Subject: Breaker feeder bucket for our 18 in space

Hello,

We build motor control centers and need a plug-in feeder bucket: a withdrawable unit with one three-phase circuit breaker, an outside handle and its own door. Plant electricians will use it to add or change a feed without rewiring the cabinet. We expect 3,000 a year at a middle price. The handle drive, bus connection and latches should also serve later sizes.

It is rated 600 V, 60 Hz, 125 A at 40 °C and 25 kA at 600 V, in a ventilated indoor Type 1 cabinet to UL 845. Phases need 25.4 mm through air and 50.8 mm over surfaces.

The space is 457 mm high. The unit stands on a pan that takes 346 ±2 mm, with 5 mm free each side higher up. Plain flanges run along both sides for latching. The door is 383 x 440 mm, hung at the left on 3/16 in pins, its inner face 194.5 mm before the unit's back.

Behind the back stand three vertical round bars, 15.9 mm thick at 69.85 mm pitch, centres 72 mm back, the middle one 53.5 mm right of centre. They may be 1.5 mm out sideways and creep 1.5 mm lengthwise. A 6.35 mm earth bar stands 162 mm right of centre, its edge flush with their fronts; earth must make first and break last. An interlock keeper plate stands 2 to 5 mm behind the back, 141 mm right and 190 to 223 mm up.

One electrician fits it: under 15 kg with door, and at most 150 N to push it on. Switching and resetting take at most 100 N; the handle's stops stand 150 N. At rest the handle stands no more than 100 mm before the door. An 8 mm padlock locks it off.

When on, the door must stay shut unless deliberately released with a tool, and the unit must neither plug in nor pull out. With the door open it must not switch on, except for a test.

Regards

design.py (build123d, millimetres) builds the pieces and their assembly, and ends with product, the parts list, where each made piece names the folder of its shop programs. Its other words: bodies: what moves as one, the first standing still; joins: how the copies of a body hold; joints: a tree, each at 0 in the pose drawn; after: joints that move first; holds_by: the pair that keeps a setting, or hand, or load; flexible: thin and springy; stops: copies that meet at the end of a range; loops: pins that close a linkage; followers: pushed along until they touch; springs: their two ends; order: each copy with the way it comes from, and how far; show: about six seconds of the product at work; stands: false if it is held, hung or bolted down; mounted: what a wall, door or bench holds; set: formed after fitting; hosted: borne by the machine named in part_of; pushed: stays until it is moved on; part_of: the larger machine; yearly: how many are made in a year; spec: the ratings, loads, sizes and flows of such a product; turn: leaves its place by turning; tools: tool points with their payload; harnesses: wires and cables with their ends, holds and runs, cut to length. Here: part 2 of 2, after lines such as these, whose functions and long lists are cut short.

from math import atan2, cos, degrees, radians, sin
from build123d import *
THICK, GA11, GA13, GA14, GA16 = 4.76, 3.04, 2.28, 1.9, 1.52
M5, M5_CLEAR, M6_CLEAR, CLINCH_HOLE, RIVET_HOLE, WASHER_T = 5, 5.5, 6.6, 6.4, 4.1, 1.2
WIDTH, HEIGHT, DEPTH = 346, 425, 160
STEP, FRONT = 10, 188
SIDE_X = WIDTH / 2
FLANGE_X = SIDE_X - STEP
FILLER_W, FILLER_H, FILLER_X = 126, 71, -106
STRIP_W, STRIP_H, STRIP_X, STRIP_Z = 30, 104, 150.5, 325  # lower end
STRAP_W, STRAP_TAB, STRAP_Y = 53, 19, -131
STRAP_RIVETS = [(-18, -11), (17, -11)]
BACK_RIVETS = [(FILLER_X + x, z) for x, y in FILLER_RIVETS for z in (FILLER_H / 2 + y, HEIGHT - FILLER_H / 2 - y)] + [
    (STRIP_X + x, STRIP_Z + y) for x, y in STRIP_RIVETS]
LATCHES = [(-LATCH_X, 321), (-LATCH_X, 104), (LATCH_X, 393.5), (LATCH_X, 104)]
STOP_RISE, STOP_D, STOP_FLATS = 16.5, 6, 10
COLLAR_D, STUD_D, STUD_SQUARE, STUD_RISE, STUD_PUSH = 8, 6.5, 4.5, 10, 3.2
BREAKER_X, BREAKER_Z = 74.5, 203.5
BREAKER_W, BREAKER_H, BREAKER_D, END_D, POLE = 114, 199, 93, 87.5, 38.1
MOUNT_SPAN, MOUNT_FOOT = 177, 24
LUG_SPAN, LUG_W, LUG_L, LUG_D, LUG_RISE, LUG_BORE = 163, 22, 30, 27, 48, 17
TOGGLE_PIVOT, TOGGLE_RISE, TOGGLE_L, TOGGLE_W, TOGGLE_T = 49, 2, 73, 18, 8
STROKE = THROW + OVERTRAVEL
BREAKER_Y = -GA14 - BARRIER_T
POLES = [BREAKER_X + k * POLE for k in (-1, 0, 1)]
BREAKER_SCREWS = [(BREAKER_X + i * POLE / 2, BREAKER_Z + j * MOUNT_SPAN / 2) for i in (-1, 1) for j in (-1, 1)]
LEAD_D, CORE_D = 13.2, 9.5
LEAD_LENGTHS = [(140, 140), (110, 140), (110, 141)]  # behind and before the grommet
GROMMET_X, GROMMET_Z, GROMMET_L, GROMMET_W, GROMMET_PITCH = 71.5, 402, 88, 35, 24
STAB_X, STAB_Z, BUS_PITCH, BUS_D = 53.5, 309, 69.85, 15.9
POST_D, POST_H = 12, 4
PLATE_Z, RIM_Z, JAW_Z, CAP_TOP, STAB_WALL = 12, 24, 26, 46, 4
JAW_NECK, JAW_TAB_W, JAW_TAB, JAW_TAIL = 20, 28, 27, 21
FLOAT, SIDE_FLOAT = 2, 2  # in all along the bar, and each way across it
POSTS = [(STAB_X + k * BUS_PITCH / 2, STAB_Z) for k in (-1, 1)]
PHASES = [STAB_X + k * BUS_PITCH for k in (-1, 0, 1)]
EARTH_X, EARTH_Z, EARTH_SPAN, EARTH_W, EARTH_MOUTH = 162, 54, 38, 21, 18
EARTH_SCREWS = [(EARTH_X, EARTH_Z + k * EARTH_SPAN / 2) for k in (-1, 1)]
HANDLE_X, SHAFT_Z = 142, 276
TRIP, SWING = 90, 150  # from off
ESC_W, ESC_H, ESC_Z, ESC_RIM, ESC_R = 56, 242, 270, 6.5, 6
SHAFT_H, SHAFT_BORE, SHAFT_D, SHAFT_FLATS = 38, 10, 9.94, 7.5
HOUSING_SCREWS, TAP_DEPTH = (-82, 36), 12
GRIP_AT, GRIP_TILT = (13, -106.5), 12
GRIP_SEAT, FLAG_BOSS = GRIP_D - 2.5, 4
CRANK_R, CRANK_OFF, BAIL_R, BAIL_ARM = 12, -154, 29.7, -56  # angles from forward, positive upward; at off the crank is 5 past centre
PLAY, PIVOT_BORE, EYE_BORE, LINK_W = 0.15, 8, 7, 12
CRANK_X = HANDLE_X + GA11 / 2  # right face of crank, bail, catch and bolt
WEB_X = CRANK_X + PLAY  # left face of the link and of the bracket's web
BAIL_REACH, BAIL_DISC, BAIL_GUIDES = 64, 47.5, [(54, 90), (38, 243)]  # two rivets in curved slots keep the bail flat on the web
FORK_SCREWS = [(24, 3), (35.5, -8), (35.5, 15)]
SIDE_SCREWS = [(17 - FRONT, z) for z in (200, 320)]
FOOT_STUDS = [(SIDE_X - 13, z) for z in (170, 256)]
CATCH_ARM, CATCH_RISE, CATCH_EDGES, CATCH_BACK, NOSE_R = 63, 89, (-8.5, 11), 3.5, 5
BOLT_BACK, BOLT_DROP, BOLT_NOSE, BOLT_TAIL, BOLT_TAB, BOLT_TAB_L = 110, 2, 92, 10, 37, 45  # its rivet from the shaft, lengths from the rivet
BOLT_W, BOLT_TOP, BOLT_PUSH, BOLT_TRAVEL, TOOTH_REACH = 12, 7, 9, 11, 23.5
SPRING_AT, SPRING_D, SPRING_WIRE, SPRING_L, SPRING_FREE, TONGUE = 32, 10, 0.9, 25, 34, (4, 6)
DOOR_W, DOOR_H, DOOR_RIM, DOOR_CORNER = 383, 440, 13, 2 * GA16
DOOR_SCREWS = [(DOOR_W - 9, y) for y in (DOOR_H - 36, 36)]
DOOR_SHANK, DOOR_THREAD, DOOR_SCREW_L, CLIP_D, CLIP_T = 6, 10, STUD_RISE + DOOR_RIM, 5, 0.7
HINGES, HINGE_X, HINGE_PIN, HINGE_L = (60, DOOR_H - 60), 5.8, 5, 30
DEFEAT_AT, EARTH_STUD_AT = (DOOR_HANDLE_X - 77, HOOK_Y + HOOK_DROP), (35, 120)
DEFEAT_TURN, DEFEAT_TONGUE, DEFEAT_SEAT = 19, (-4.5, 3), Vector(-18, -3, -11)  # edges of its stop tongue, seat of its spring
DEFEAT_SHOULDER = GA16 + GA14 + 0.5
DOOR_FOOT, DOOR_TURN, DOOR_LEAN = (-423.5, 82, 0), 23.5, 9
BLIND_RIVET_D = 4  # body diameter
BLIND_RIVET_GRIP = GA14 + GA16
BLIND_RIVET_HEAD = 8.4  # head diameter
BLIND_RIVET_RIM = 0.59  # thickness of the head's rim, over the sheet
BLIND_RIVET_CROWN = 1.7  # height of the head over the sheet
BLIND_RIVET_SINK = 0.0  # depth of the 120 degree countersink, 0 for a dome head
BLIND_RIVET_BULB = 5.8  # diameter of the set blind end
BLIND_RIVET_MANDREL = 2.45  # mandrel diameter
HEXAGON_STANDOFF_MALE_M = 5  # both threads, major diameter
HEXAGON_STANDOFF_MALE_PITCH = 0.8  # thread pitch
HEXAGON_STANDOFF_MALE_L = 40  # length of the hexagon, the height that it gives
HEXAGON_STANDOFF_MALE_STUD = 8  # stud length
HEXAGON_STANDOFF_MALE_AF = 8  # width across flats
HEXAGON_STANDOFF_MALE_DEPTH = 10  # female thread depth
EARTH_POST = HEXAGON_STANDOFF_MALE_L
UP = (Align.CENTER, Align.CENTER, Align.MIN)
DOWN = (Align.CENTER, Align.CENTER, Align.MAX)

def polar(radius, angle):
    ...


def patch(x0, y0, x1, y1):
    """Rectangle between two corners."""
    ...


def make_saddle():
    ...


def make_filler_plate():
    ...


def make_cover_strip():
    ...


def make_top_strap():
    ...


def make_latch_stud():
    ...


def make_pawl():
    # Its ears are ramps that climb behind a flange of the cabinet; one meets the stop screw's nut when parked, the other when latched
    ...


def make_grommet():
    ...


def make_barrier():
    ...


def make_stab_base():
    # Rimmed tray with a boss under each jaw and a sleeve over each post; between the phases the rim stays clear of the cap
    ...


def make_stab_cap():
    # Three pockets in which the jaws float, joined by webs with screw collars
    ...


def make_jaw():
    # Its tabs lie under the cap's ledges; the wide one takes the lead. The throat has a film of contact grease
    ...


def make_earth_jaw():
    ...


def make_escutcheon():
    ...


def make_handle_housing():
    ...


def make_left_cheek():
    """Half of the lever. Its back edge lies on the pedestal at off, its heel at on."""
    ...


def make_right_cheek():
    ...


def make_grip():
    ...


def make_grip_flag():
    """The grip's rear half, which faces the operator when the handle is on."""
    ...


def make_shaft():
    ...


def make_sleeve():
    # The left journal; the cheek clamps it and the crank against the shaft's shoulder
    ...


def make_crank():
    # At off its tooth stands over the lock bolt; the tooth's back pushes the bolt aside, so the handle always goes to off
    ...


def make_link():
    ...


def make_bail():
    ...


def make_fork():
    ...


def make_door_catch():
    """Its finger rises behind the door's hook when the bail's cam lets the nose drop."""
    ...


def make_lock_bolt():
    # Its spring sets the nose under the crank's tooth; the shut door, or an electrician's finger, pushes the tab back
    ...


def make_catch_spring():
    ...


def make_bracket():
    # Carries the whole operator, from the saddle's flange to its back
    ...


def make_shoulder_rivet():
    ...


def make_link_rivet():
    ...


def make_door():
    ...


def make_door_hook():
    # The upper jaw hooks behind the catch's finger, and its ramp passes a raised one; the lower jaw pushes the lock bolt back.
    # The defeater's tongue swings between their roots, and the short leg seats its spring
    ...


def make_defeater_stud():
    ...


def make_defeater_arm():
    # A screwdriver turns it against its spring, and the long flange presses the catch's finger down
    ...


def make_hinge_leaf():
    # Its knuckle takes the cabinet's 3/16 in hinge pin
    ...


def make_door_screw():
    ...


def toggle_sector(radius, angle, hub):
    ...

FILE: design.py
def make_breaker_case():
    with BuildPart() as case:
        Box(BREAKER_W, BREAKER_H, END_D, align=UP)
        Box(BREAKER_W, 138, BREAKER_D, align=UP)
        chamfer(case.edges().group_by(Axis.Z)[-1], 1)
        with BuildSketch(Plane.XY.offset(BREAKER_D)), Locations((0, 1)):  # toggle surround
            RectangleRounded(42, 58, 3)
        extrude(amount=5, taper=5)
        with BuildSketch(Plane.YZ), Locations((TOGGLE_RISE, TOGGLE_PIVOT)):
            add(toggle_sector(53, 25, 5))
        extrude(amount=19, both=True)
        with BuildSketch(Plane.YZ), Locations((TOGGLE_RISE, TOGGLE_PIVOT)):
            add(toggle_sector(45.3, 72, 5.1))
            Rectangle(48.5, TOGGLE_L, align=(Align.CENTER, Align.MIN))
        extrude(amount=TOGGLE_W / 2 + 0.2, both=True, mode=Mode.SUBTRACT)
        with Locations((0, TOGGLE_RISE, TOGGLE_PIVOT)):
            Cylinder(2.5, TOGGLE_W + 1, rotation=(0, 90, 0))
        with Locations((0, -33, BREAKER_D)):  # groove over the trip unit
            Box(BREAKER_W - 10, 4, 4, mode=Mode.SUBTRACT)
        with Locations((0, -60, BREAKER_D)), GridLocations(BREAKER_W - 20, 0, 2, 1):  # cover screws
            Cylinder(4.5, 4, mode=Mode.SUBTRACT)
            Cylinder(3.5, 2, align=DOWN)
            Box(7, 1, 2, rotation=(0, 0, 30), mode=Mode.SUBTRACT)
        with BuildSketch(Plane.XY.offset(LUG_RISE - LUG_D / 2)), GridLocations(POLE, LUG_SPAN + 4, 3, 2):  # lug pockets
            Rectangle(LUG_W + 4, LUG_L + 4)
        extrude(amount=END_D - 3 - LUG_RISE + LUG_D / 2, mode=Mode.SUBTRACT)
        with Locations((0, 0, 10)), GridLocations(POLE, BREAKER_H, 3, 2):  # vents under the lugs
            Box(LUG_W + 4, 20, 18, align=UP, mode=Mode.SUBTRACT)
        with Locations((0, 0, END_D)):
            with GridLocations(POLE, LUG_SPAN, 3, 2):
                Cylinder(6.5, 3, align=DOWN, mode=Mode.SUBTRACT)
            with GridLocations(POLE, MOUNT_SPAN, 2, 2):
                CounterBoreHole(M5_CLEAR / 2, 5.1, END_D - MOUNT_FOOT)
            with GridLocations(POLE, BREAKER_H, 2, 2), GridLocations(4.8, 0, 2, 1):  # creepage grooves
                Box(2.6, 9, END_D, align=DOWN, mode=Mode.SUBTRACT)
    return case.part


def make_breaker_toggle():
    with BuildPart() as toggle:
        with BuildSketch(Plane.YZ):
            add(toggle_sector(45, 72 - STROKE, 5))
            Rectangle(TOGGLE_T, TOGGLE_L, align=(Align.CENTER, Align.MIN))
            Circle(2.55, mode=Mode.SUBTRACT)
        extrude(amount=TOGGLE_W / 2, both=True)
        fillet(toggle.edges().group_by(Axis.Z)[-1], 1)
        with Locations((0, 0, TOGGLE_L)):
            Box(TOGGLE_W - 4, TOGGLE_T - 4, 1, mode=Mode.SUBTRACT)
    return toggle.part


def make_breaker_lug():
    with BuildPart() as lug:
        Box(LUG_W, LUG_L, LUG_D)
        with Locations((0, 3)):
            Cylinder(LUG_BORE / 2, LUG_L, rotation=(90, 0, 0), mode=Mode.SUBTRACT)
        with Locations((0, 0, CORE_D - LUG_BORE / 2)):  # set screw, down on the conductor
            Cylinder(7.5, 20, align=UP)
        chamfer(lug.edges().sort_by(Axis.Z)[-1], 1)
        with BuildSketch(lug.faces().sort_by(Axis.Z)[-1]):
            RegularPolygon(4, 6, major_radius=False)
        extrude(amount=-7, mode=Mode.SUBTRACT)
    return lug.part


def make_screw(d, length, head_d, head_h, drive):
    with BuildPart() as screw:
        Cylinder(head_d / 2, head_h, align=UP)
        fillet(screw.edges().sort_by(Axis.Z)[-1], 0.5 if drive == "socket" else 0.55 * head_h)
        Cylinder(d / 2, length, align=DOWN)
        chamfer(screw.edges().sort_by(Axis.Z)[0], 0.6)
        with BuildSketch(Plane.XY.offset(head_h)):
            if drive == "slot":
                Rectangle(head_d, d / 4)
            elif drive == "socket":
                RegularPolygon(0.4 * d, 6, major_radius=False)
            else:
                Rectangle(d, d / 5)
                Rectangle(d / 5, d)
        extrude(amount=-head_h / 2, mode=Mode.SUBTRACT)
    return screw.part


def make_blind_rivet_body():
    bore, back = BLIND_RIVET_MANDREL / 2, -BLIND_RIVET_GRIP
    with BuildPart() as body:
        with BuildSketch(Plane.XZ):
            with BuildLine():
                Polyline((BLIND_RIVET_HEAD / 2, BLIND_RIVET_RIM), (BLIND_RIVET_HEAD / 2, 0), (BLIND_RIVET_D / 2, -BLIND_RIVET_SINK), (BLIND_RIVET_D / 2, back))
                Spline((BLIND_RIVET_D / 2, back), (BLIND_RIVET_BULB / 2, back - 0.4 * BLIND_RIVET_D), (0.54 * BLIND_RIVET_D, back - BLIND_RIVET_D), tangents=((1, 0), (-0.2, -1)))  # swollen by the mandrel
                Polyline((0.54 * BLIND_RIVET_D, back - BLIND_RIVET_D), (bore, back - BLIND_RIVET_D), (bore, BLIND_RIVET_CROWN))
                ThreePointArc((bore, BLIND_RIVET_CROWN), (0.32 * BLIND_RIVET_HEAD, BLIND_RIVET_RIM + 0.72 * (BLIND_RIVET_CROWN - BLIND_RIVET_RIM)), (BLIND_RIVET_HEAD / 2, BLIND_RIVET_RIM))
            make_face()
        revolve(axis=Axis.Z)
    return body.part


def make_clinch_nut():
    with BuildPart() as nut:
        Cylinder(4.35, 2, align=UP)
        Cylinder(CLINCH_HOLE / 2, 0.9, align=DOWN)
        Hole(M5 / 2)
    return nut.part


def make_clinch_stud():
    with BuildPart() as stud:
        Cylinder(M5 / 2, 12, align=UP)
        chamfer(stud.edges().sort_by(Axis.Z)[-1], 0.6)
    return stud.part


def make_flange_nut():
    with BuildPart() as nut:
        with BuildSketch():
            RegularPolygon(4, 6, major_radius=False)
        extrude(amount=5)
        Cylinder(5.9, 1, align=UP)
        with Locations((0, 0, 1)):
            Cone(5.9, 3.9, 0.85, align=UP)
        Hole(M5 / 2)
    return nut.part


def make_stop_nut():
    with BuildPart() as nut:
        with BuildSketch():
            RegularPolygon(STOP_FLATS / 2, 6, major_radius=False)
        extrude(amount=5.2)
        with Locations((0, 0, 5.2)):
            Cone(4.7, 4, 1.8, align=UP)
        Hole(STOP_D / 2)
    return nut.part


def make_lock_washer():
    with BuildPart() as washer:
        with BuildSketch():
            Circle(4.6)
            Circle(2.8, mode=Mode.SUBTRACT)
            add(patch(0, -0.15, 5, 0.15), mode=Mode.SUBTRACT)
        extrude(amount=WASHER_T)
    return washer.part


def make_plain_washer():
    with BuildPart() as washer:
        Cylinder(8, 1.6, align=UP)
        Hole(4.2)
    return washer.part


def make_hexagon_standoff_male_standoff():
    up, down = (Align.CENTER, Align.CENTER, Align.MIN), (Align.CENTER, Align.CENTER, Align.MAX)
    with BuildPart() as standoff:
        Cylinder(0.59 * HEXAGON_STANDOFF_MALE_AF, HEXAGON_STANDOFF_MALE_L, align=up)
        chamfer(standoff.edges().filter_by(GeomType.CIRCLE), 0.08 * HEXAGON_STANDOFF_MALE_AF)  # turned ends, which cut the hexagon's corners
        with BuildSketch():
            RegularPolygon(HEXAGON_STANDOFF_MALE_AF / 2, 6, major_radius=False, rotation=30)
        extrude(amount=HEXAGON_STANDOFF_MALE_L, mode=Mode.INTERSECT)
        with Locations((0, 0, HEXAGON_STANDOFF_MALE_L)):
            Cylinder(HEXAGON_STANDOFF_MALE_M / 2, HEXAGON_STANDOFF_MALE_DEPTH, align=down, mode=Mode.SUBTRACT)  # female thread, at its major diameter
        Cylinder(HEXAGON_STANDOFF_MALE_M / 2 - 0.65 * HEXAGON_STANDOFF_MALE_PITCH, 1.5 * HEXAGON_STANDOFF_MALE_PITCH, align=down)  # undercut
        with Locations((0, 0, -1.5 * HEXAGON_STANDOFF_MALE_PITCH)):
            Cylinder(HEXAGON_STANDOFF_MALE_M / 2, HEXAGON_STANDOFF_MALE_STUD - 1.5 * HEXAGON_STANDOFF_MALE_PITCH, align=down)  # stud
        chamfer(standoff.edges().group_by(Axis.Z)[0], 0.6 * HEXAGON_STANDOFF_MALE_PITCH)
    return standoff.part


def make_earth_stud():
    # Takes the cabinet's bonding lead to the door
    with BuildPart() as stud:
        Cylinder(3.25, 1, align=UP)
        Cylinder(M5 / 2, 10, align=UP)
        chamfer(stud.edges().sort_by(Axis.Z)[-1], 0.5)
    return stud.part


def make_conical_spring():
    """Three coils between two closed ends, narrowing toward the head of its stud."""
    wire, steps = 1, 48
    coil = [(*polar(8 - 3.2 * min(k / 40, 1), 30 * k), wire / 2 + (STUD_RISE - wire) * min(max((k - 8) / 32, 0), 1)) for k in range(steps + 1)]
    with BuildPart() as spring:
        with BuildLine() as path:
            Spline(*coil)
        with BuildSketch(Plane(path.line @ 0, z_dir=path.line % 0)):
            Circle(wire / 2)
        sweep()
    return spring.part


def make_e_clip():
    with BuildPart() as clip:
        with BuildSketch():
            Circle(5.5)
            Circle(CLIP_D / 2, mode=Mode.SUBTRACT)
            add(patch(0, -2.05, 6, 2.05), mode=Mode.SUBTRACT)
        extrude(amount=CLIP_T)
    return clip.part


# Places

def front(x, y, z):
    """Local z toward the operator, local y up."""
    return Location((x, y, z), (90, 0, 0))


def rear(x, y, z):
    """Local z toward the bus, local y up."""
    return Location((x, y, z), (90, 180, 0))


def left(x, y, z):
    """Local z to the left, local x toward the operator, local y up."""
    return Location((x, y, z), (90, -90, 0))


def right(x, y, z):
    return Location((x, y, z), (90, 90, 0))


def arm(radius, angle):
    return Vector(0, *polar(radius, 180 - angle))


# Pin centres and spring seats on the right face of crank, bail, catch and bolt
SHAFT = Vector(CRANK_X, -FRONT - GA16 - SHAFT_H, SHAFT_Z)
PIVOT = Vector(SHAFT.X, BREAKER_Y - TOGGLE_PIVOT, BREAKER_Z + TOGGLE_RISE)
CATCH, BOLT = PIVOT + (0, -CATCH_ARM, CATCH_RISE), SHAFT + (0, BOLT_BACK, -BOLT_DROP)
WEB_PINS = [PIVOT, *[PIVOT + arm(*guide) for guide in BAIL_GUIDES], CATCH, BOLT]
CRANK_PIN, BAIL_PIN = SHAFT + arm(CRANK_R, CRANK_OFF), PIVOT + arm(BAIL_R, BAIL_ARM - STROKE)
LINK = BAIL_PIN - CRANK_PIN
CATCH_SEAT, BOLT_SEAT = CATCH + (0, SPRING_AT, CATCH_BACK), BOLT + (0, BOLT_TAIL, 0)

AT_SHAFT = left(HANDLE_X, SHAFT.Y, SHAFT_Z)
AT_GRIP = AT_SHAFT * Pos(GRIP_AT) * Rot(Z=GRIP_TILT) * Rot(Y=90)
AT_TOGGLE = front(BREAKER_X, PIVOT.Y, PIVOT.Z) * Rot(X=STROKE)
AT_FORK = AT_TOGGLE * Pos(Z=BAIL_REACH)
AT_DOOR = Pos(DOOR_FOOT) * Rot(Z=DOOR_TURN) * Rot(X=90 - DOOR_LEAN) * Pos(Z=DOOR_RIM - GA16)
AT_HOOK = AT_DOOR * Pos(DEFEAT_AT)
AT_DEFEATER = AT_HOOK * Pos(Z=GA16)
AT_SPRINGS = {"catch": Pos(CATCH_SEAT), "bolt": rear(*BOLT_SEAT), "defeater": AT_HOOK * Pos(DEFEAT_SEAT) * Rot(X=-90)}
AT_EARTH_STUD = AT_DOOR * Pos(EARTH_STUD_AT) * Rot(X=180)

if __name__ == "__main__":
    filler, rivet, nut, stud, pawl, cone = make_filler_plate(), make_blind_rivet_body(), make_clinch_nut(), make_latch_stud(), make_pawl(), make_conical_spring()
    jaw, lug, pin, leaf, door_screw, clip = make_jaw(), make_breaker_lug(), make_shoulder_rivet(), make_hinge_leaf(), make_door_screw(), make_e_clip()
    stop_screw, fork_screw = make_screw(STOP_D, 10, 12, 3.6, "slot"), make_screw(M5, 10, 9.5, 3, "slot")
    long_screw, short_screw, earth_screw = (make_screw(M5, length, 9.5, 3.7, "cross") for length in (30, 12, 10))
    housing_screw, flange_nut, stop_nut, washer = make_screw(M5, 16, 8.5, 5, "socket"), make_flange_nut(), make_stop_nut(), make_lock_washer()
    long_seats = [front(x, BREAKER_Y - MOUNT_FOOT, z) for x, z in BREAKER_SCREWS] + [rear(x, RIM_Z + STAB_WALL, z) for x, z in POSTS]
    housing_seats = [rear(HANDLE_X, GA11 - FRONT, SHAFT_Z + z) for z in HOUSING_SCREWS]
    fork_seats = [AT_FORK * Pos(x, y, GA11) * Rot(Z=30) for x, y in FORK_SCREWS]
    earth_seats = [rear(x, EARTH_POST + GA14, z) for x, z in EARTH_SCREWS]
    rivet_places = [rear(x, 0, z) for x, z in BACK_RIVETS] + [
        side(x, STRAP_Y + y, HEIGHT + z) for side, x in ((left, -SIDE_X), (right, SIDE_X)) for y, z in STRAP_RIVETS]
    assembly = Compound(children=[
        Location() * make_saddle(),  # Saddle-1
        Pos(0, STRAP_Y, HEIGHT) * make_top_strap(),  # Top strap-1
        front(FILLER_X, -GA14, FILLER_H / 2) * filler,  # Filler plate-1
        front(FILLER_X, -GA14 - GA16, HEIGHT - FILLER_H / 2) * Rot(X=180) * filler,  # Filler plate-2
        front(STRIP_X, -GA14, STRIP_Z) * make_cover_strip(),  # Cover strip-1
        *[place * rivet for place in rivet_places],  # Blind rivet body
        *[rear(x, 0, z) * nut for x, z in BREAKER_SCREWS],  # Clinch nut
        *[front(x, POST_H - GA14, z) * nut for x, z in POSTS],  # Clinch nut
        *[front(x, -GA14 - STUD_RISE, z) * stud for x, z in LATCHES],  # Latch stud
        *[front(x, -GA14, z) * cone for x, z in LATCHES],  # Conical spring
        *[front(x, GA13, z) * Rot(Z=180 * (x > 0)) * pawl for x, z in LATCHES],  # Pawl
        *[front(x, -GA14, z + STOP_RISE) * stop_screw for x, z in LATCHES],  # Stop screw
        *[rear(x, 0, z + STOP_RISE) * Rot(Z=90) * stop_nut for x, z in LATCHES],  # Stop nut
        *[rear(x, 0, z) * make_hexagon_standoff_male_standoff() for x, z in EARTH_SCREWS],  # Earth post
        rear(EARTH_X, EARTH_POST, EARTH_Z) * make_earth_jaw(),  # Earth jaw-1
        *[seat * Pos(Z=WASHER_T) * earth_screw for seat in earth_seats],  # Earth screw
        *[front(x, -GA14, z) * flange_nut for x, z in EARTH_SCREWS],  # Flange nut
        front(GROMMET_X, -GA14, GROMMET_Z) * make_grommet(),  # Grommet-1
        rear(STAB_X, 0, STAB_Z) * make_stab_base(),  # Stab base-1
        rear(STAB_X, 0, STAB_Z) * make_stab_cap(),  # Stab cap-1
        *[rear(x, JAW_Z, STAB_Z) * jaw for x in PHASES],  # Jaw
        front(BREAKER_X, -GA14, BREAKER_Z) * make_barrier(),  # Barrier-1
        front(BREAKER_X, BREAKER_Y, BREAKER_Z) * make_breaker_case(),  # Breaker case-1
        AT_TOGGLE * make_breaker_toggle(),  # Breaker toggle-1
        *[front(x, BREAKER_Y - LUG_RISE, BREAKER_Z) * Rot(Z=a) * Pos(Y=LUG_SPAN / 2) * lug for a in (0, 180) for x in POLES],  # Breaker lug
        *[seat * washer for seat in long_seats + housing_seats + fork_seats + earth_seats],  # Lock washer
        *[seat * Pos(Z=WASHER_T) * long_screw for seat in long_seats],  # Long screw
        Location() * make_bracket(),  # Bracket-1
        *[right(FLANGE_X, y, z) * short_screw for y, z in SIDE_SCREWS],  # Bracket screw
        *[rear(x, -GA14 - GA11, z) * make_clinch_stud() for x, z in FOOT_STUDS],  # Clinch stud
        *[left(FLANGE_X - GA14 - GA11, y, z) * flange_nut for y, z in SIDE_SCREWS],  # Flange nut
        *[rear(x, 0, z) * flange_nut for x, z in FOOT_STUDS],  # Flange nut
        front(HANDLE_X, -FRONT, ESC_Z) * make_escutcheon(),  # Escutcheon-1
        front(HANDLE_X, -FRONT - GA16, SHAFT_Z) * make_handle_housing(),  # Handle housing-1
        *[seat * Pos(Z=WASHER_T) * housing_screw for seat in housing_seats],  # Housing screw
        AT_SHAFT * Rot(Z=CRANK_OFF) * make_shaft(),  # Shaft-1
        AT_SHAFT * Pos(Z=THICK - GA11 / 2) * make_sleeve(),  # Sleeve-1
        AT_SHAFT * make_left_cheek(),  # Left cheek-1
        AT_SHAFT * make_right_cheek(),  # Right cheek-1
        AT_GRIP * make_grip(),  # Grip-1
        AT_GRIP * Rot(Y=180) * make_grip_flag(),  # Grip flag-1
        AT_GRIP * Pos(Z=GRIP_SEAT) * make_screw(3.5, 16, 6.6, 2.9, "socket"),  # Grip screw-1
        left(*SHAFT) * make_crank(),  # Crank-1
        right(*CRANK_PIN) * Pos(Z=PLAY) * Rot(Z=degrees(atan2(LINK.Z, LINK.Y))) * make_link(),  # Link-1
        left(*PIVOT) * Rot(Z=-STROKE) * make_bail(),  # Bail-1
        left(*CATCH) * make_door_catch(),  # Door catch-1
        left(*BOLT) * make_lock_bolt(),  # Lock bolt-1
        *[at * make_catch_spring() for at in AT_SPRINGS.values()],  # Catch spring
        *[right(*at) * make_link_rivet() for at in (CRANK_PIN, BAIL_PIN)],  # Link rivet
        *[left(WEB_X, at.Y, at.Z) * pin for at in WEB_PINS],  # Shoulder rivet
        *[left(*at) * Pos(Z=GA11 + PLAY) * make_plain_washer() for at in (CATCH, BOLT)],  # Plain washer
        AT_FORK * make_fork(),  # Fork-1
        *[seat * Pos(Z=WASHER_T) * fork_screw for seat in fork_seats],  # Fork screw
        AT_DOOR * make_door(),  # Door-1
        AT_HOOK * make_door_hook(),  # Door hook-1
        *[AT_DOOR * Pos(HINGE_X, y) * leaf for y in HINGES],  # Hinge leaf
        AT_DEFEATER * make_defeater_stud(),  # Defeater stud-1
        AT_DEFEATER * Pos(Z=-DEFEAT_SHOULDER) * make_defeater_arm(),  # Defeater arm-1
        AT_EARTH_STUD * make_earth_stud(),  # Earth stud-1
        AT_EARTH_STUD * Pos(Z=1) * washer,  # Lock washer-14
        AT_EARTH_STUD * Pos(Z=1 + WASHER_T) * flange_nut,  # Flange nut-7
        *[AT_DOOR * Pos(x, y, GA16 + STUD_RISE) * door_screw for x, y in DOOR_SCREWS],  # Door screw
        *[AT_DOOR * Pos(x, y, -CLIP_T) * clip for x, y in DOOR_SCREWS],  # E-clip
    ])


def copies(name, first, last):
    return [f"{name}-{k}" for k in range(first, last + 1)]


def put(names, way, travel=40):
    return {"put": [names] if isinstance(names, str) else names, "from": list(way), "travel": travel}


def lead(k):
    """Phase k, from its jaw through the grommet to its line lug."""
    jaw_x, hole_x, lug_x = PHASES[k - 1], GROMMET_X + (k - 2) * GROMMET_PITCH, POLES[k - 1]
    jaw_y, lug_y = JAW_Z + GA14 + CORE_D / 4, BREAKER_Y - LUG_RISE + (LUG_BORE - LEAD_D) / 2 - 0.1
    behind, before = LEAD_LENGTHS[k - 1]
    # The strands are welded to the jaw beforehand, ultrasonically, which leaves its temper;
    # the other stripped end runs on under the lug's set screw
    return {"name": f"Line lead L{k}", "after": "Jaw-1",
            "ends": {"jaw": {"on": f"Jaw-{k}", "by": "weld", "at": [jaw_x, jaw_y, STAB_Z + JAW_TAB - 8], "out": [0, 0.6, 1]},
                     "lug": {"on": f"Breaker lug-{k}", "by": "screw", "at": [lug_x, lug_y, BREAKER_Z + LUG_SPAN / 2 + 6], "out": Z}},
            "holds": {"grommet": {"by": "Grommet-1", "at": [hole_x, -GA14 - 1, GROMMET_Z], "along": FORE}},
            "runs": [["jaw", behind, "grommet", before, "lug"]],
            "wires": [[f"L{k}", "jaw.1", "lug.1", "70 mm2 black flex", 125]]}


X, Y, Z, LEFT, FORE = [1, 0, 0], [0, 1, 0], [0, 0, 1], [-1, 0, 0], [0, -1, 0]
GRIP_OUT, FORK_OUT, DOOR_OUT = (Plane(at).z_dir for at in (AT_GRIP, AT_FORK, AT_DOOR))
DOOR_SEATS = [(AT_DOOR * Pos(x, y, GA16)).position for x, y in DOOR_SCREWS]
TO_HINGE = -Plane(AT_DOOR).x_dir
GREY, PLATED, YELLOW = "#7b8182 paint", "zinc steel", "#b3a888 zinc steel"
BREAKER = "moulded-case breaker 3-pole 125 A 600 V 25 kA, 250 A frame, thermal-magnetic, with lugs"
RIVET = "blind rivet 4 x 8, dome, aluminium, grip 3 to 5"
MADE = {
    ("steel DC01", GREY): ["Saddle", "Top strap", "Filler plate", "Cover strip", "Escutcheon", "Door", "Door hook", "Hinge leaf"],
    ("mild steel S235", YELLOW): ["Fork", "Bracket", "Pawl", "Defeater arm"],
    ("structural steel S355", YELLOW): ["Left cheek", "Right cheek", "Crank", "Link", "Bail", "Door catch", "Lock bolt"],
    ("cold-heading steel C10C", PLATED): ["Latch stud", "Defeater stud", "Door screw", "Shoulder rivet", "Link rivet"],
    ("structural steel S355", PLATED): ["Shaft"],
    ("mild steel S235", PLATED): ["Sleeve"],
    ("zinc", "#8d9194 paint"): ["Handle housing"],
    ("PA6", "black plastic"): ["Grip"],
    ("PA6", "#c0281e plastic"): ["Grip flag"],
    ("BMC", "#a0392f plastic"): ["Stab base", "Stab cap"],  # glass-filled alkyd
    ("copper CuCr1Zr", "silver"): ["Jaw", "Earth jaw"],  # strip bought aged and cold rolled, 80 % IACS
    ("rubber EPDM", "black rubber"): ["Grommet"],
    ("vulcanised fibre", "#6b5340 plastic"): ["Barrier"],
    ("spring steel", "steel"): ["Catch spring"],
}

product = {
    "name": "Motor control center feeder bucket, 18 in, 125 A",
    "yearly": 3000,
    "part_of": "motor control center",
    "pieces": {
        **{name: {"folder": name.lower().replace(" ", "_"), "material": material, "finish": finish, "flexible": name == "Barrier",
                  "set": name in ("Latch stud", "Defeater stud", "Shoulder rivet", "Link rivet", "Shaft")}
           for (material, finish), names in MADE.items() for name in names},
        "Breaker case": {"bought": BREAKER, "material": "BMC", "finish": "#232326 plastic", "grams": 2900},
        "Breaker toggle": {"bought": BREAKER, "material": "BMC", "finish": "black plastic", "grams": 40},
        "Breaker lug": {"bought": BREAKER, "material": "aluminium 6061-T6", "finish": "aluminium", "grams": 40},
        "Blind rivet body": {"bought": RIVET, "material": "aluminium AlMg3.5", "finish": "aluminium", "grams": 0.33, "set": True},
        "Conical spring": {"bought": "conical compression spring 17 / 10.6 x 1, free length 18", "material": "stainless spring steel 301", "finish": "steel", "grams": 1},
        "Stop screw": {"bought": "slotted pan head screw ISO 1580 M6x10", "material": "steel", "finish": "brass", "grams": 5,  # yellow zinc
                       "threads": [{"male": True, "d": STOP_D, "pitch": 1, "from": [0, 0, 0], "to": [0, 0, -10]}]},
        "Fork screw": {"bought": "slotted pan head screw ISO 1580 M5x10, class 8.8", "material": "steel", "finish": YELLOW, "grams": 3,
                       "threads": [{"male": True, "d": M5, "pitch": 0.8, "from": [0, 0, 0], "to": [0, 0, -10]}]},
        "Long screw": {"bought": "ISO7045 M5x30"},
        "Bracket screw": {"bought": "ISO7045 M5x12"},
        "Earth screw": {"bought": "ISO7045 M5x10"},
        "Housing screw": {"bought": "ISO4762 M5x16"},
        "Earth stud": {"bought": "weld stud M5 x 10, ISO 13918 PT, steel 4.8, copper plated", "material": "mild steel S235", "finish": "copper plated steel",
                       "grams": 1.4, "threads": [{"male": True, "d": M5, "pitch": 0.8, "from": [0, 0, 2], "to": [0, 0, 10]}]},
        "Earth post": {"bought": "male-female hexagon standoff M5 x 40 + 8, 8 across flats, brass", "material": "brass", "finish": "brass", "grams": 18.6,
                       "threads": [{"male": True, "d": M5, "pitch": 0.8, "from": [0, 0, -1.2], "to": [0, 0, -8]},
                                   {"male": False, "d": M5, "pitch": 0.8, "from": [0, 0, EARTH_POST], "to": [0, 0, EARTH_POST - 10]}]},
        "Flange nut": {"bought": "serrated flange nut M5, class 8, zinc plated, DIN 6923", "material": "steel, class 8", "finish": PLATED, "grams": 2.1,
                       "threads": [{"male": False, "d": M5, "pitch": 0.8, "from": [0, 0, 0], "to": [0, 0, 5]}]},
        "Lock washer": {"bought": "spring lock washer M5, DIN 127 B, 5.1 x 9.2 x 1.2", "material": "zinc steel", "finish": PLATED, "grams": 0.36},
        "Plain washer": {"bought": "ISO7089 M8"},
        "Stop nut": {"bought": "ISO7040 M6"},
        "Grip screw": {"bought": "TAPPING 3.5x16", "finish": "steel"},  # its head has a hexagon socket
        "Clinch nut": {"bought": "CLINCH M5"},
        "Clinch stud": {"bought": "STUD M5x12"},
        "E-clip": {"bought": "DIN6799 5"},
    },
    "bodies": {
        "frame": ["Saddle-1"],
        "handle": ["Shaft-1", "Sleeve-1", "Crank-1", "Link rivet-1", "Left cheek-1", "Right cheek-1", "Grip-1", "Grip flag-1", "Grip screw-1"],
        "link": ["Link-1"],
        "bail": ["Bail-1", "Link rivet-2", "Fork-1", *copies("Fork screw", 1, 3), *copies("Lock washer", 9, 11)],
        "toggle": ["Breaker toggle-1"],
        "catch": ["Door catch-1"],
        "bolt": ["Lock bolt-1"],
        "defeater": ["Defeater stud-1", "Defeater arm-1"],
        **{f"latch{k}": [f"Latch stud-{k}", f"Pawl-{k}"] for k in (1, 2, 3, 4)},
        **{f"jaw{k}": [f"Jaw-{k}"] for k in (1, 2, 3)},
        **{f"screw{k}": [f"Door screw-{k}", f"E-clip-{k}"] for k in (1, 2)},
    },
    "joins": [
        *[[nut, "Saddle-1", "press"] for nut in copies("Clinch nut", 1, 6)],  # clinched: the sheet flows into a groove
        *[[stud, "Bracket-1", "press"] for stud in copies("Clinch stud", 1, 2)],  # clinched under a ribbed head
        *[[f"Latch stud-{k}", f"Pawl-{k}", "stake"] for k in (1, 2, 3, 4)],
        *[[rivet, "Bracket-1", "stake"] for rivet in copies("Shoulder rivet", 1, 5)],
        ["Link rivet-1", "Crank-1", "stake"], ["Link rivet-2", "Bail-1", "stake"],
        ["Shaft-1", "Left cheek-1", "stake"], ["Shaft-1", "Right cheek-1", "stake"], ["Grommet-1", "Saddle-1", "snap"],
        ["Defeater stud-1", "Defeater arm-1", "stake"],
        *[[piece, "Door-1", "weld"] for piece in ("Door hook-1", "Hinge leaf-1", "Hinge leaf-2", "Earth stud-1")],  # spot and stud welds
    ],
    "joints": [
        {"name": "handle", "type": "hinge", "on": "frame", "moves": "handle", "at": SHAFT, "axis": LEFT, "range": [0, SWING], "after": {"bolt": BOLT_PUSH},
         "holds_by": ["Breaker toggle-1", "Breaker case-1"]},  # the breaker's spring holds it up at on, and past centre on its stop at off
        {"name": "link", "type": "hinge", "on": "handle", "moves": "link", "at": CRANK_PIN, "axis": LEFT},
        {"name": "bail", "type": "hinge", "on": "frame", "moves": "bail", "at": PIVOT, "axis": LEFT},
        {"name": "toggle", "type": "hinge", "on": "frame", "moves": "toggle", "at": AT_TOGGLE.position, "axis": LEFT, "range": [0, 2 * STROKE]},
        {"name": "catch", "type": "hinge", "on": "frame", "moves": "catch", "at": CATCH, "axis": LEFT, "range": [-1, 8]},  # below 0 under the defeater
        {"name": "bolt", "type": "slide", "on": "frame", "moves": "bolt", "at": BOLT, "axis": Y, "range": [0, BOLT_TRAVEL]},
        {"name": "defeater", "type": "hinge", "on": "frame", "moves": "defeater", "at": AT_DEFEATER.position, "axis": -DOOR_OUT, "range": [0, DEFEAT_TURN]},
        *[{"name": f"latch{k}", "type": "turn-slide", "on": "frame", "moves": f"latch{k}", "at": [x, 0, z], "axis": Y,
           "range": {"slide": [0, STUD_PUSH], "turn": [0, 180] if x < 0 else [-180, 0]}, "after": {f"latch{k}.slide": STUD_PUSH},
           "holds_by": [f"Latch stud-{k}", "Saddle-1"]} for k, (x, z) in enumerate(LATCHES, 1)],
        *[{"name": f"float{k}", "type": "slide", "on": "frame", "moves": f"jaw{k}", "at": [x, JAW_Z, STAB_Z], "axis": X, "range": [-SIDE_FLOAT, SIDE_FLOAT],
           "holds_by": "load"} for k, x in enumerate(PHASES, 1)],
        *[{"name": f"screw{k}", "type": "screw", "on": "frame", "moves": f"screw{k}", "at": at, "axis": -DOOR_OUT, "pitch": 1,
           "range": [0, 360 * STUD_RISE], "hosted": True} for k, at in enumerate(DOOR_SEATS, 1)],
    ],
    "stops": [
        *[{"joint": "handle", "at": at, "between": ["Left cheek-1", "Handle housing-1"]} for at in (0, SWING)],
        *[{"joint": "bolt", "at": at, "between": ["Lock bolt-1", "Shoulder rivet-5"]} for at in (0, BOLT_TRAVEL)],
        *[{"joint": "defeater", "at": at, "between": ["Defeater arm-1", "Door hook-1"]} for at in (0, DEFEAT_TURN)],
        *[{"joint": f"float{k}", "at": at, "between": [f"Jaw-{k}", "Stab cap-1"]} for k in (1, 2, 3) for at in (-SIDE_FLOAT, SIDE_FLOAT)],
        *[{"joint": f"latch{k}.slide", "at": at, "between": [f"{piece}-{k}", "Saddle-1"]} for k in (1, 2, 3, 4) for at, piece in ((0, "Pawl"), (STUD_PUSH, "Latch stud"))],
        *[{"joint": f"latch{k}.turn", "at": at, "between": [f"Pawl-{k}", f"Stop nut-{k}"]} for k, (x, z) in enumerate(LATCHES, 1) for at in (0, 180 if x < 0 else -180)],
    ],
    "loops": [{"between": ["link", "bail"], "at": BAIL_PIN, "axis": LEFT}],
    "followers": [{"joint": "toggle", "between": ["Breaker toggle-1", "Fork-1"], "pushed": True},
                  {"joint": "catch", "between": ["Door catch-1", "Bail-1"], "toward": 1}],
    "springs": [*[{"copy": f"Catch spring-{k}", "from": [body, at.position], "to": ["frame", (at * Pos(Z=SPRING_L)).position]}
                  for k, (body, at) in enumerate(AT_SPRINGS.items(), 1)],
                *[{"copy": f"Conical spring-{k}", "from": ["frame", [x, -GA14, z]], "to": [f"latch{k}", [x, -GA14 - STUD_RISE, z]]}
                  for k, (x, z) in enumerate(LATCHES, 1)]],
    "harnesses": [lead(k) for k in (1, 2, 3)],
    "stands": False,
    "mounted": ["Saddle-1", "Door-1"],
    "order": [
        {"put": ["Saddle-1"]},
        put(copies("Clinch nut", 1, 4), Y), put(copies("Clinch nut", 5, 6), FORE),
        put(["Filler plate-1", "Filler plate-2", "Cover strip-1"], FORE), put(copies("Blind rivet body", 1, 8), Y),
        put(copies("Conical spring", 1, 4), FORE), put(copies("Pawl", 1, 4), Y), put(copies("Latch stud", 1, 4), FORE),
        put(copies("Stop screw", 1, 4), FORE), put(copies("Stop nut", 1, 4), Y), put("Grommet-1", FORE),
        put(copies("Earth post", 1, 2), Y), put(copies("Flange nut", 1, 2), FORE),
        put("Earth jaw-1", Y), put(copies("Lock washer", 12, 13), Y, 70), put(copies("Earth screw", 1, 2), Y, 70),
        put("Barrier-1", FORE), put(["Breaker case-1", "Breaker toggle-1", *copies("Breaker lug", 1, 6)], FORE, 200),
        put(copies("Lock washer", 1, 4), FORE, 100), put(copies("Long screw", 1, 4), FORE, 100),
        put("Stab base-1", Y), put(copies("Jaw", 1, 3), Y), put("Stab cap-1", Y, 70),
        put(copies("Lock washer", 5, 6), Y), put(copies("Long screw", 5, 6), Y, 60),
        {"group": "operator", "steps": [
            {"put": ["Bracket-1"]}, put(copies("Clinch stud", 1, 2), FORE),
            {"put": ["Lock bolt-1"], "path": [[0, 30, 0], [-40, 0, 0]]}, put("Bail-1", LEFT), put("Door catch-1", LEFT),
            put(copies("Plain washer", 1, 2), LEFT), put(copies("Shoulder rivet", 1, 5), LEFT), put(copies("Catch spring", 1, 2), X),
            put("Escutcheon-1", FORE),
            {"group": "handle", "steps": [
                {"put": ["Handle housing-1"]},
                {"group": "crank", "steps": [{"put": ["Crank-1"]}, put("Link-1", X), put("Link rivet-1", X)]},
                put("@crank", Y, 60), put("Shaft-1", X), put("Sleeve-1", LEFT), put("Left cheek-1", LEFT), put("Right cheek-1", X),
                put("Grip flag-1", -GRIP_OUT), put("Grip-1", GRIP_OUT), put("Grip screw-1", GRIP_OUT)]},
            put("@handle", -LINK.normalized(), 180),
            put(copies("Lock washer", 7, 8), Y, 17), put(copies("Housing screw", 1, 2), Y, 17), put("Link rivet-2", X)]},
        {"put": ["@operator"], "path": [[0, -120, 0], [-8, 0, 0], [0, -100, 0]]},
        put(copies("Bracket screw", 1, 2), X), put(copies("Flange nut", 3, 4), LEFT), put(copies("Flange nut", 5, 6), Y),
        put("Fork-1", FORK_OUT, 20), put(copies("Lock washer", 9, 11), FORK_OUT, 20), put(copies("Fork screw", 1, 3), FORK_OUT, 20),
        put("Top strap-1", Z), put(copies("Blind rivet body", 9, 10), LEFT), put(copies("Blind rivet body", 11, 12), X),
        {"group": "door", "steps": [
            {"put": ["Door-1"]}, put(["Door hook-1", "Hinge leaf-1", "Hinge leaf-2", "Earth stud-1"], -DOOR_OUT),
            {"put": ["Defeater arm-1"], "path": [TO_HINGE * 8, DOOR_OUT * -60]}, put("Defeater stud-1", DOOR_OUT), put("Catch spring-3", -DOOR_OUT),
            put("Lock washer-14", -DOOR_OUT), put("Flange nut-7", -DOOR_OUT),
            put(copies("Door screw", 1, 2), DOOR_OUT), put(copies("E-clip", 1, 2), TO_HINGE, 12)]},
        put("@door", Z),
    ],
    "show": [
        {"move": {f"latch{k}.slide": STUD_PUSH for k in (1, 2, 3, 4)}, "seconds": 0.4},
        {"move": {f"latch{k}.turn": 180 if x < 0 else -180 for k, (x, z) in enumerate(LATCHES, 1)}, "seconds": 1},
        {"move": {f"latch{k}.slide": 0 for k in (1, 2, 3, 4)}, "seconds": 0.4},
        {"move": {"bolt": BOLT_PUSH}, "seconds": 0.4},  # as the shut door holds it
        {"move": {"handle": SWING}, "seconds": 1.8},
        {"move": {"handle": TRIP}, "seconds": 0.8},
        {"move": {"handle": 0}, "seconds": 1},
        {"move": {"bolt": 0}, "seconds": 0.3},
    ],

    "spec": {"volts": 600, "amps": 125, "hz": 60, "ka": 25, "watts_lost": 40, "cooling": "AN", "grams": 12800,
             "mates": [[name, f"round bus bar {BUS_D}"] for name in copies("Jaw", 1, 3)] + [
                 ["Earth jaw-1", "earth bar edge 6.35"], ["Bail-1", "keeper plate 3"]],
             "swap": {"pull": FORE, "grip": "Top strap-1", "release": "latch1", "live": False, "tools": True},  # all four latches
             "work": [{"drive": "handle", "by": "hand", "out": "bail", "travel": 2 * STROKE, "newtons": 10500}],  # 160 N on the toggle at reset
             "loads": [{"joint": "handle", "newtons": 150}]},
}
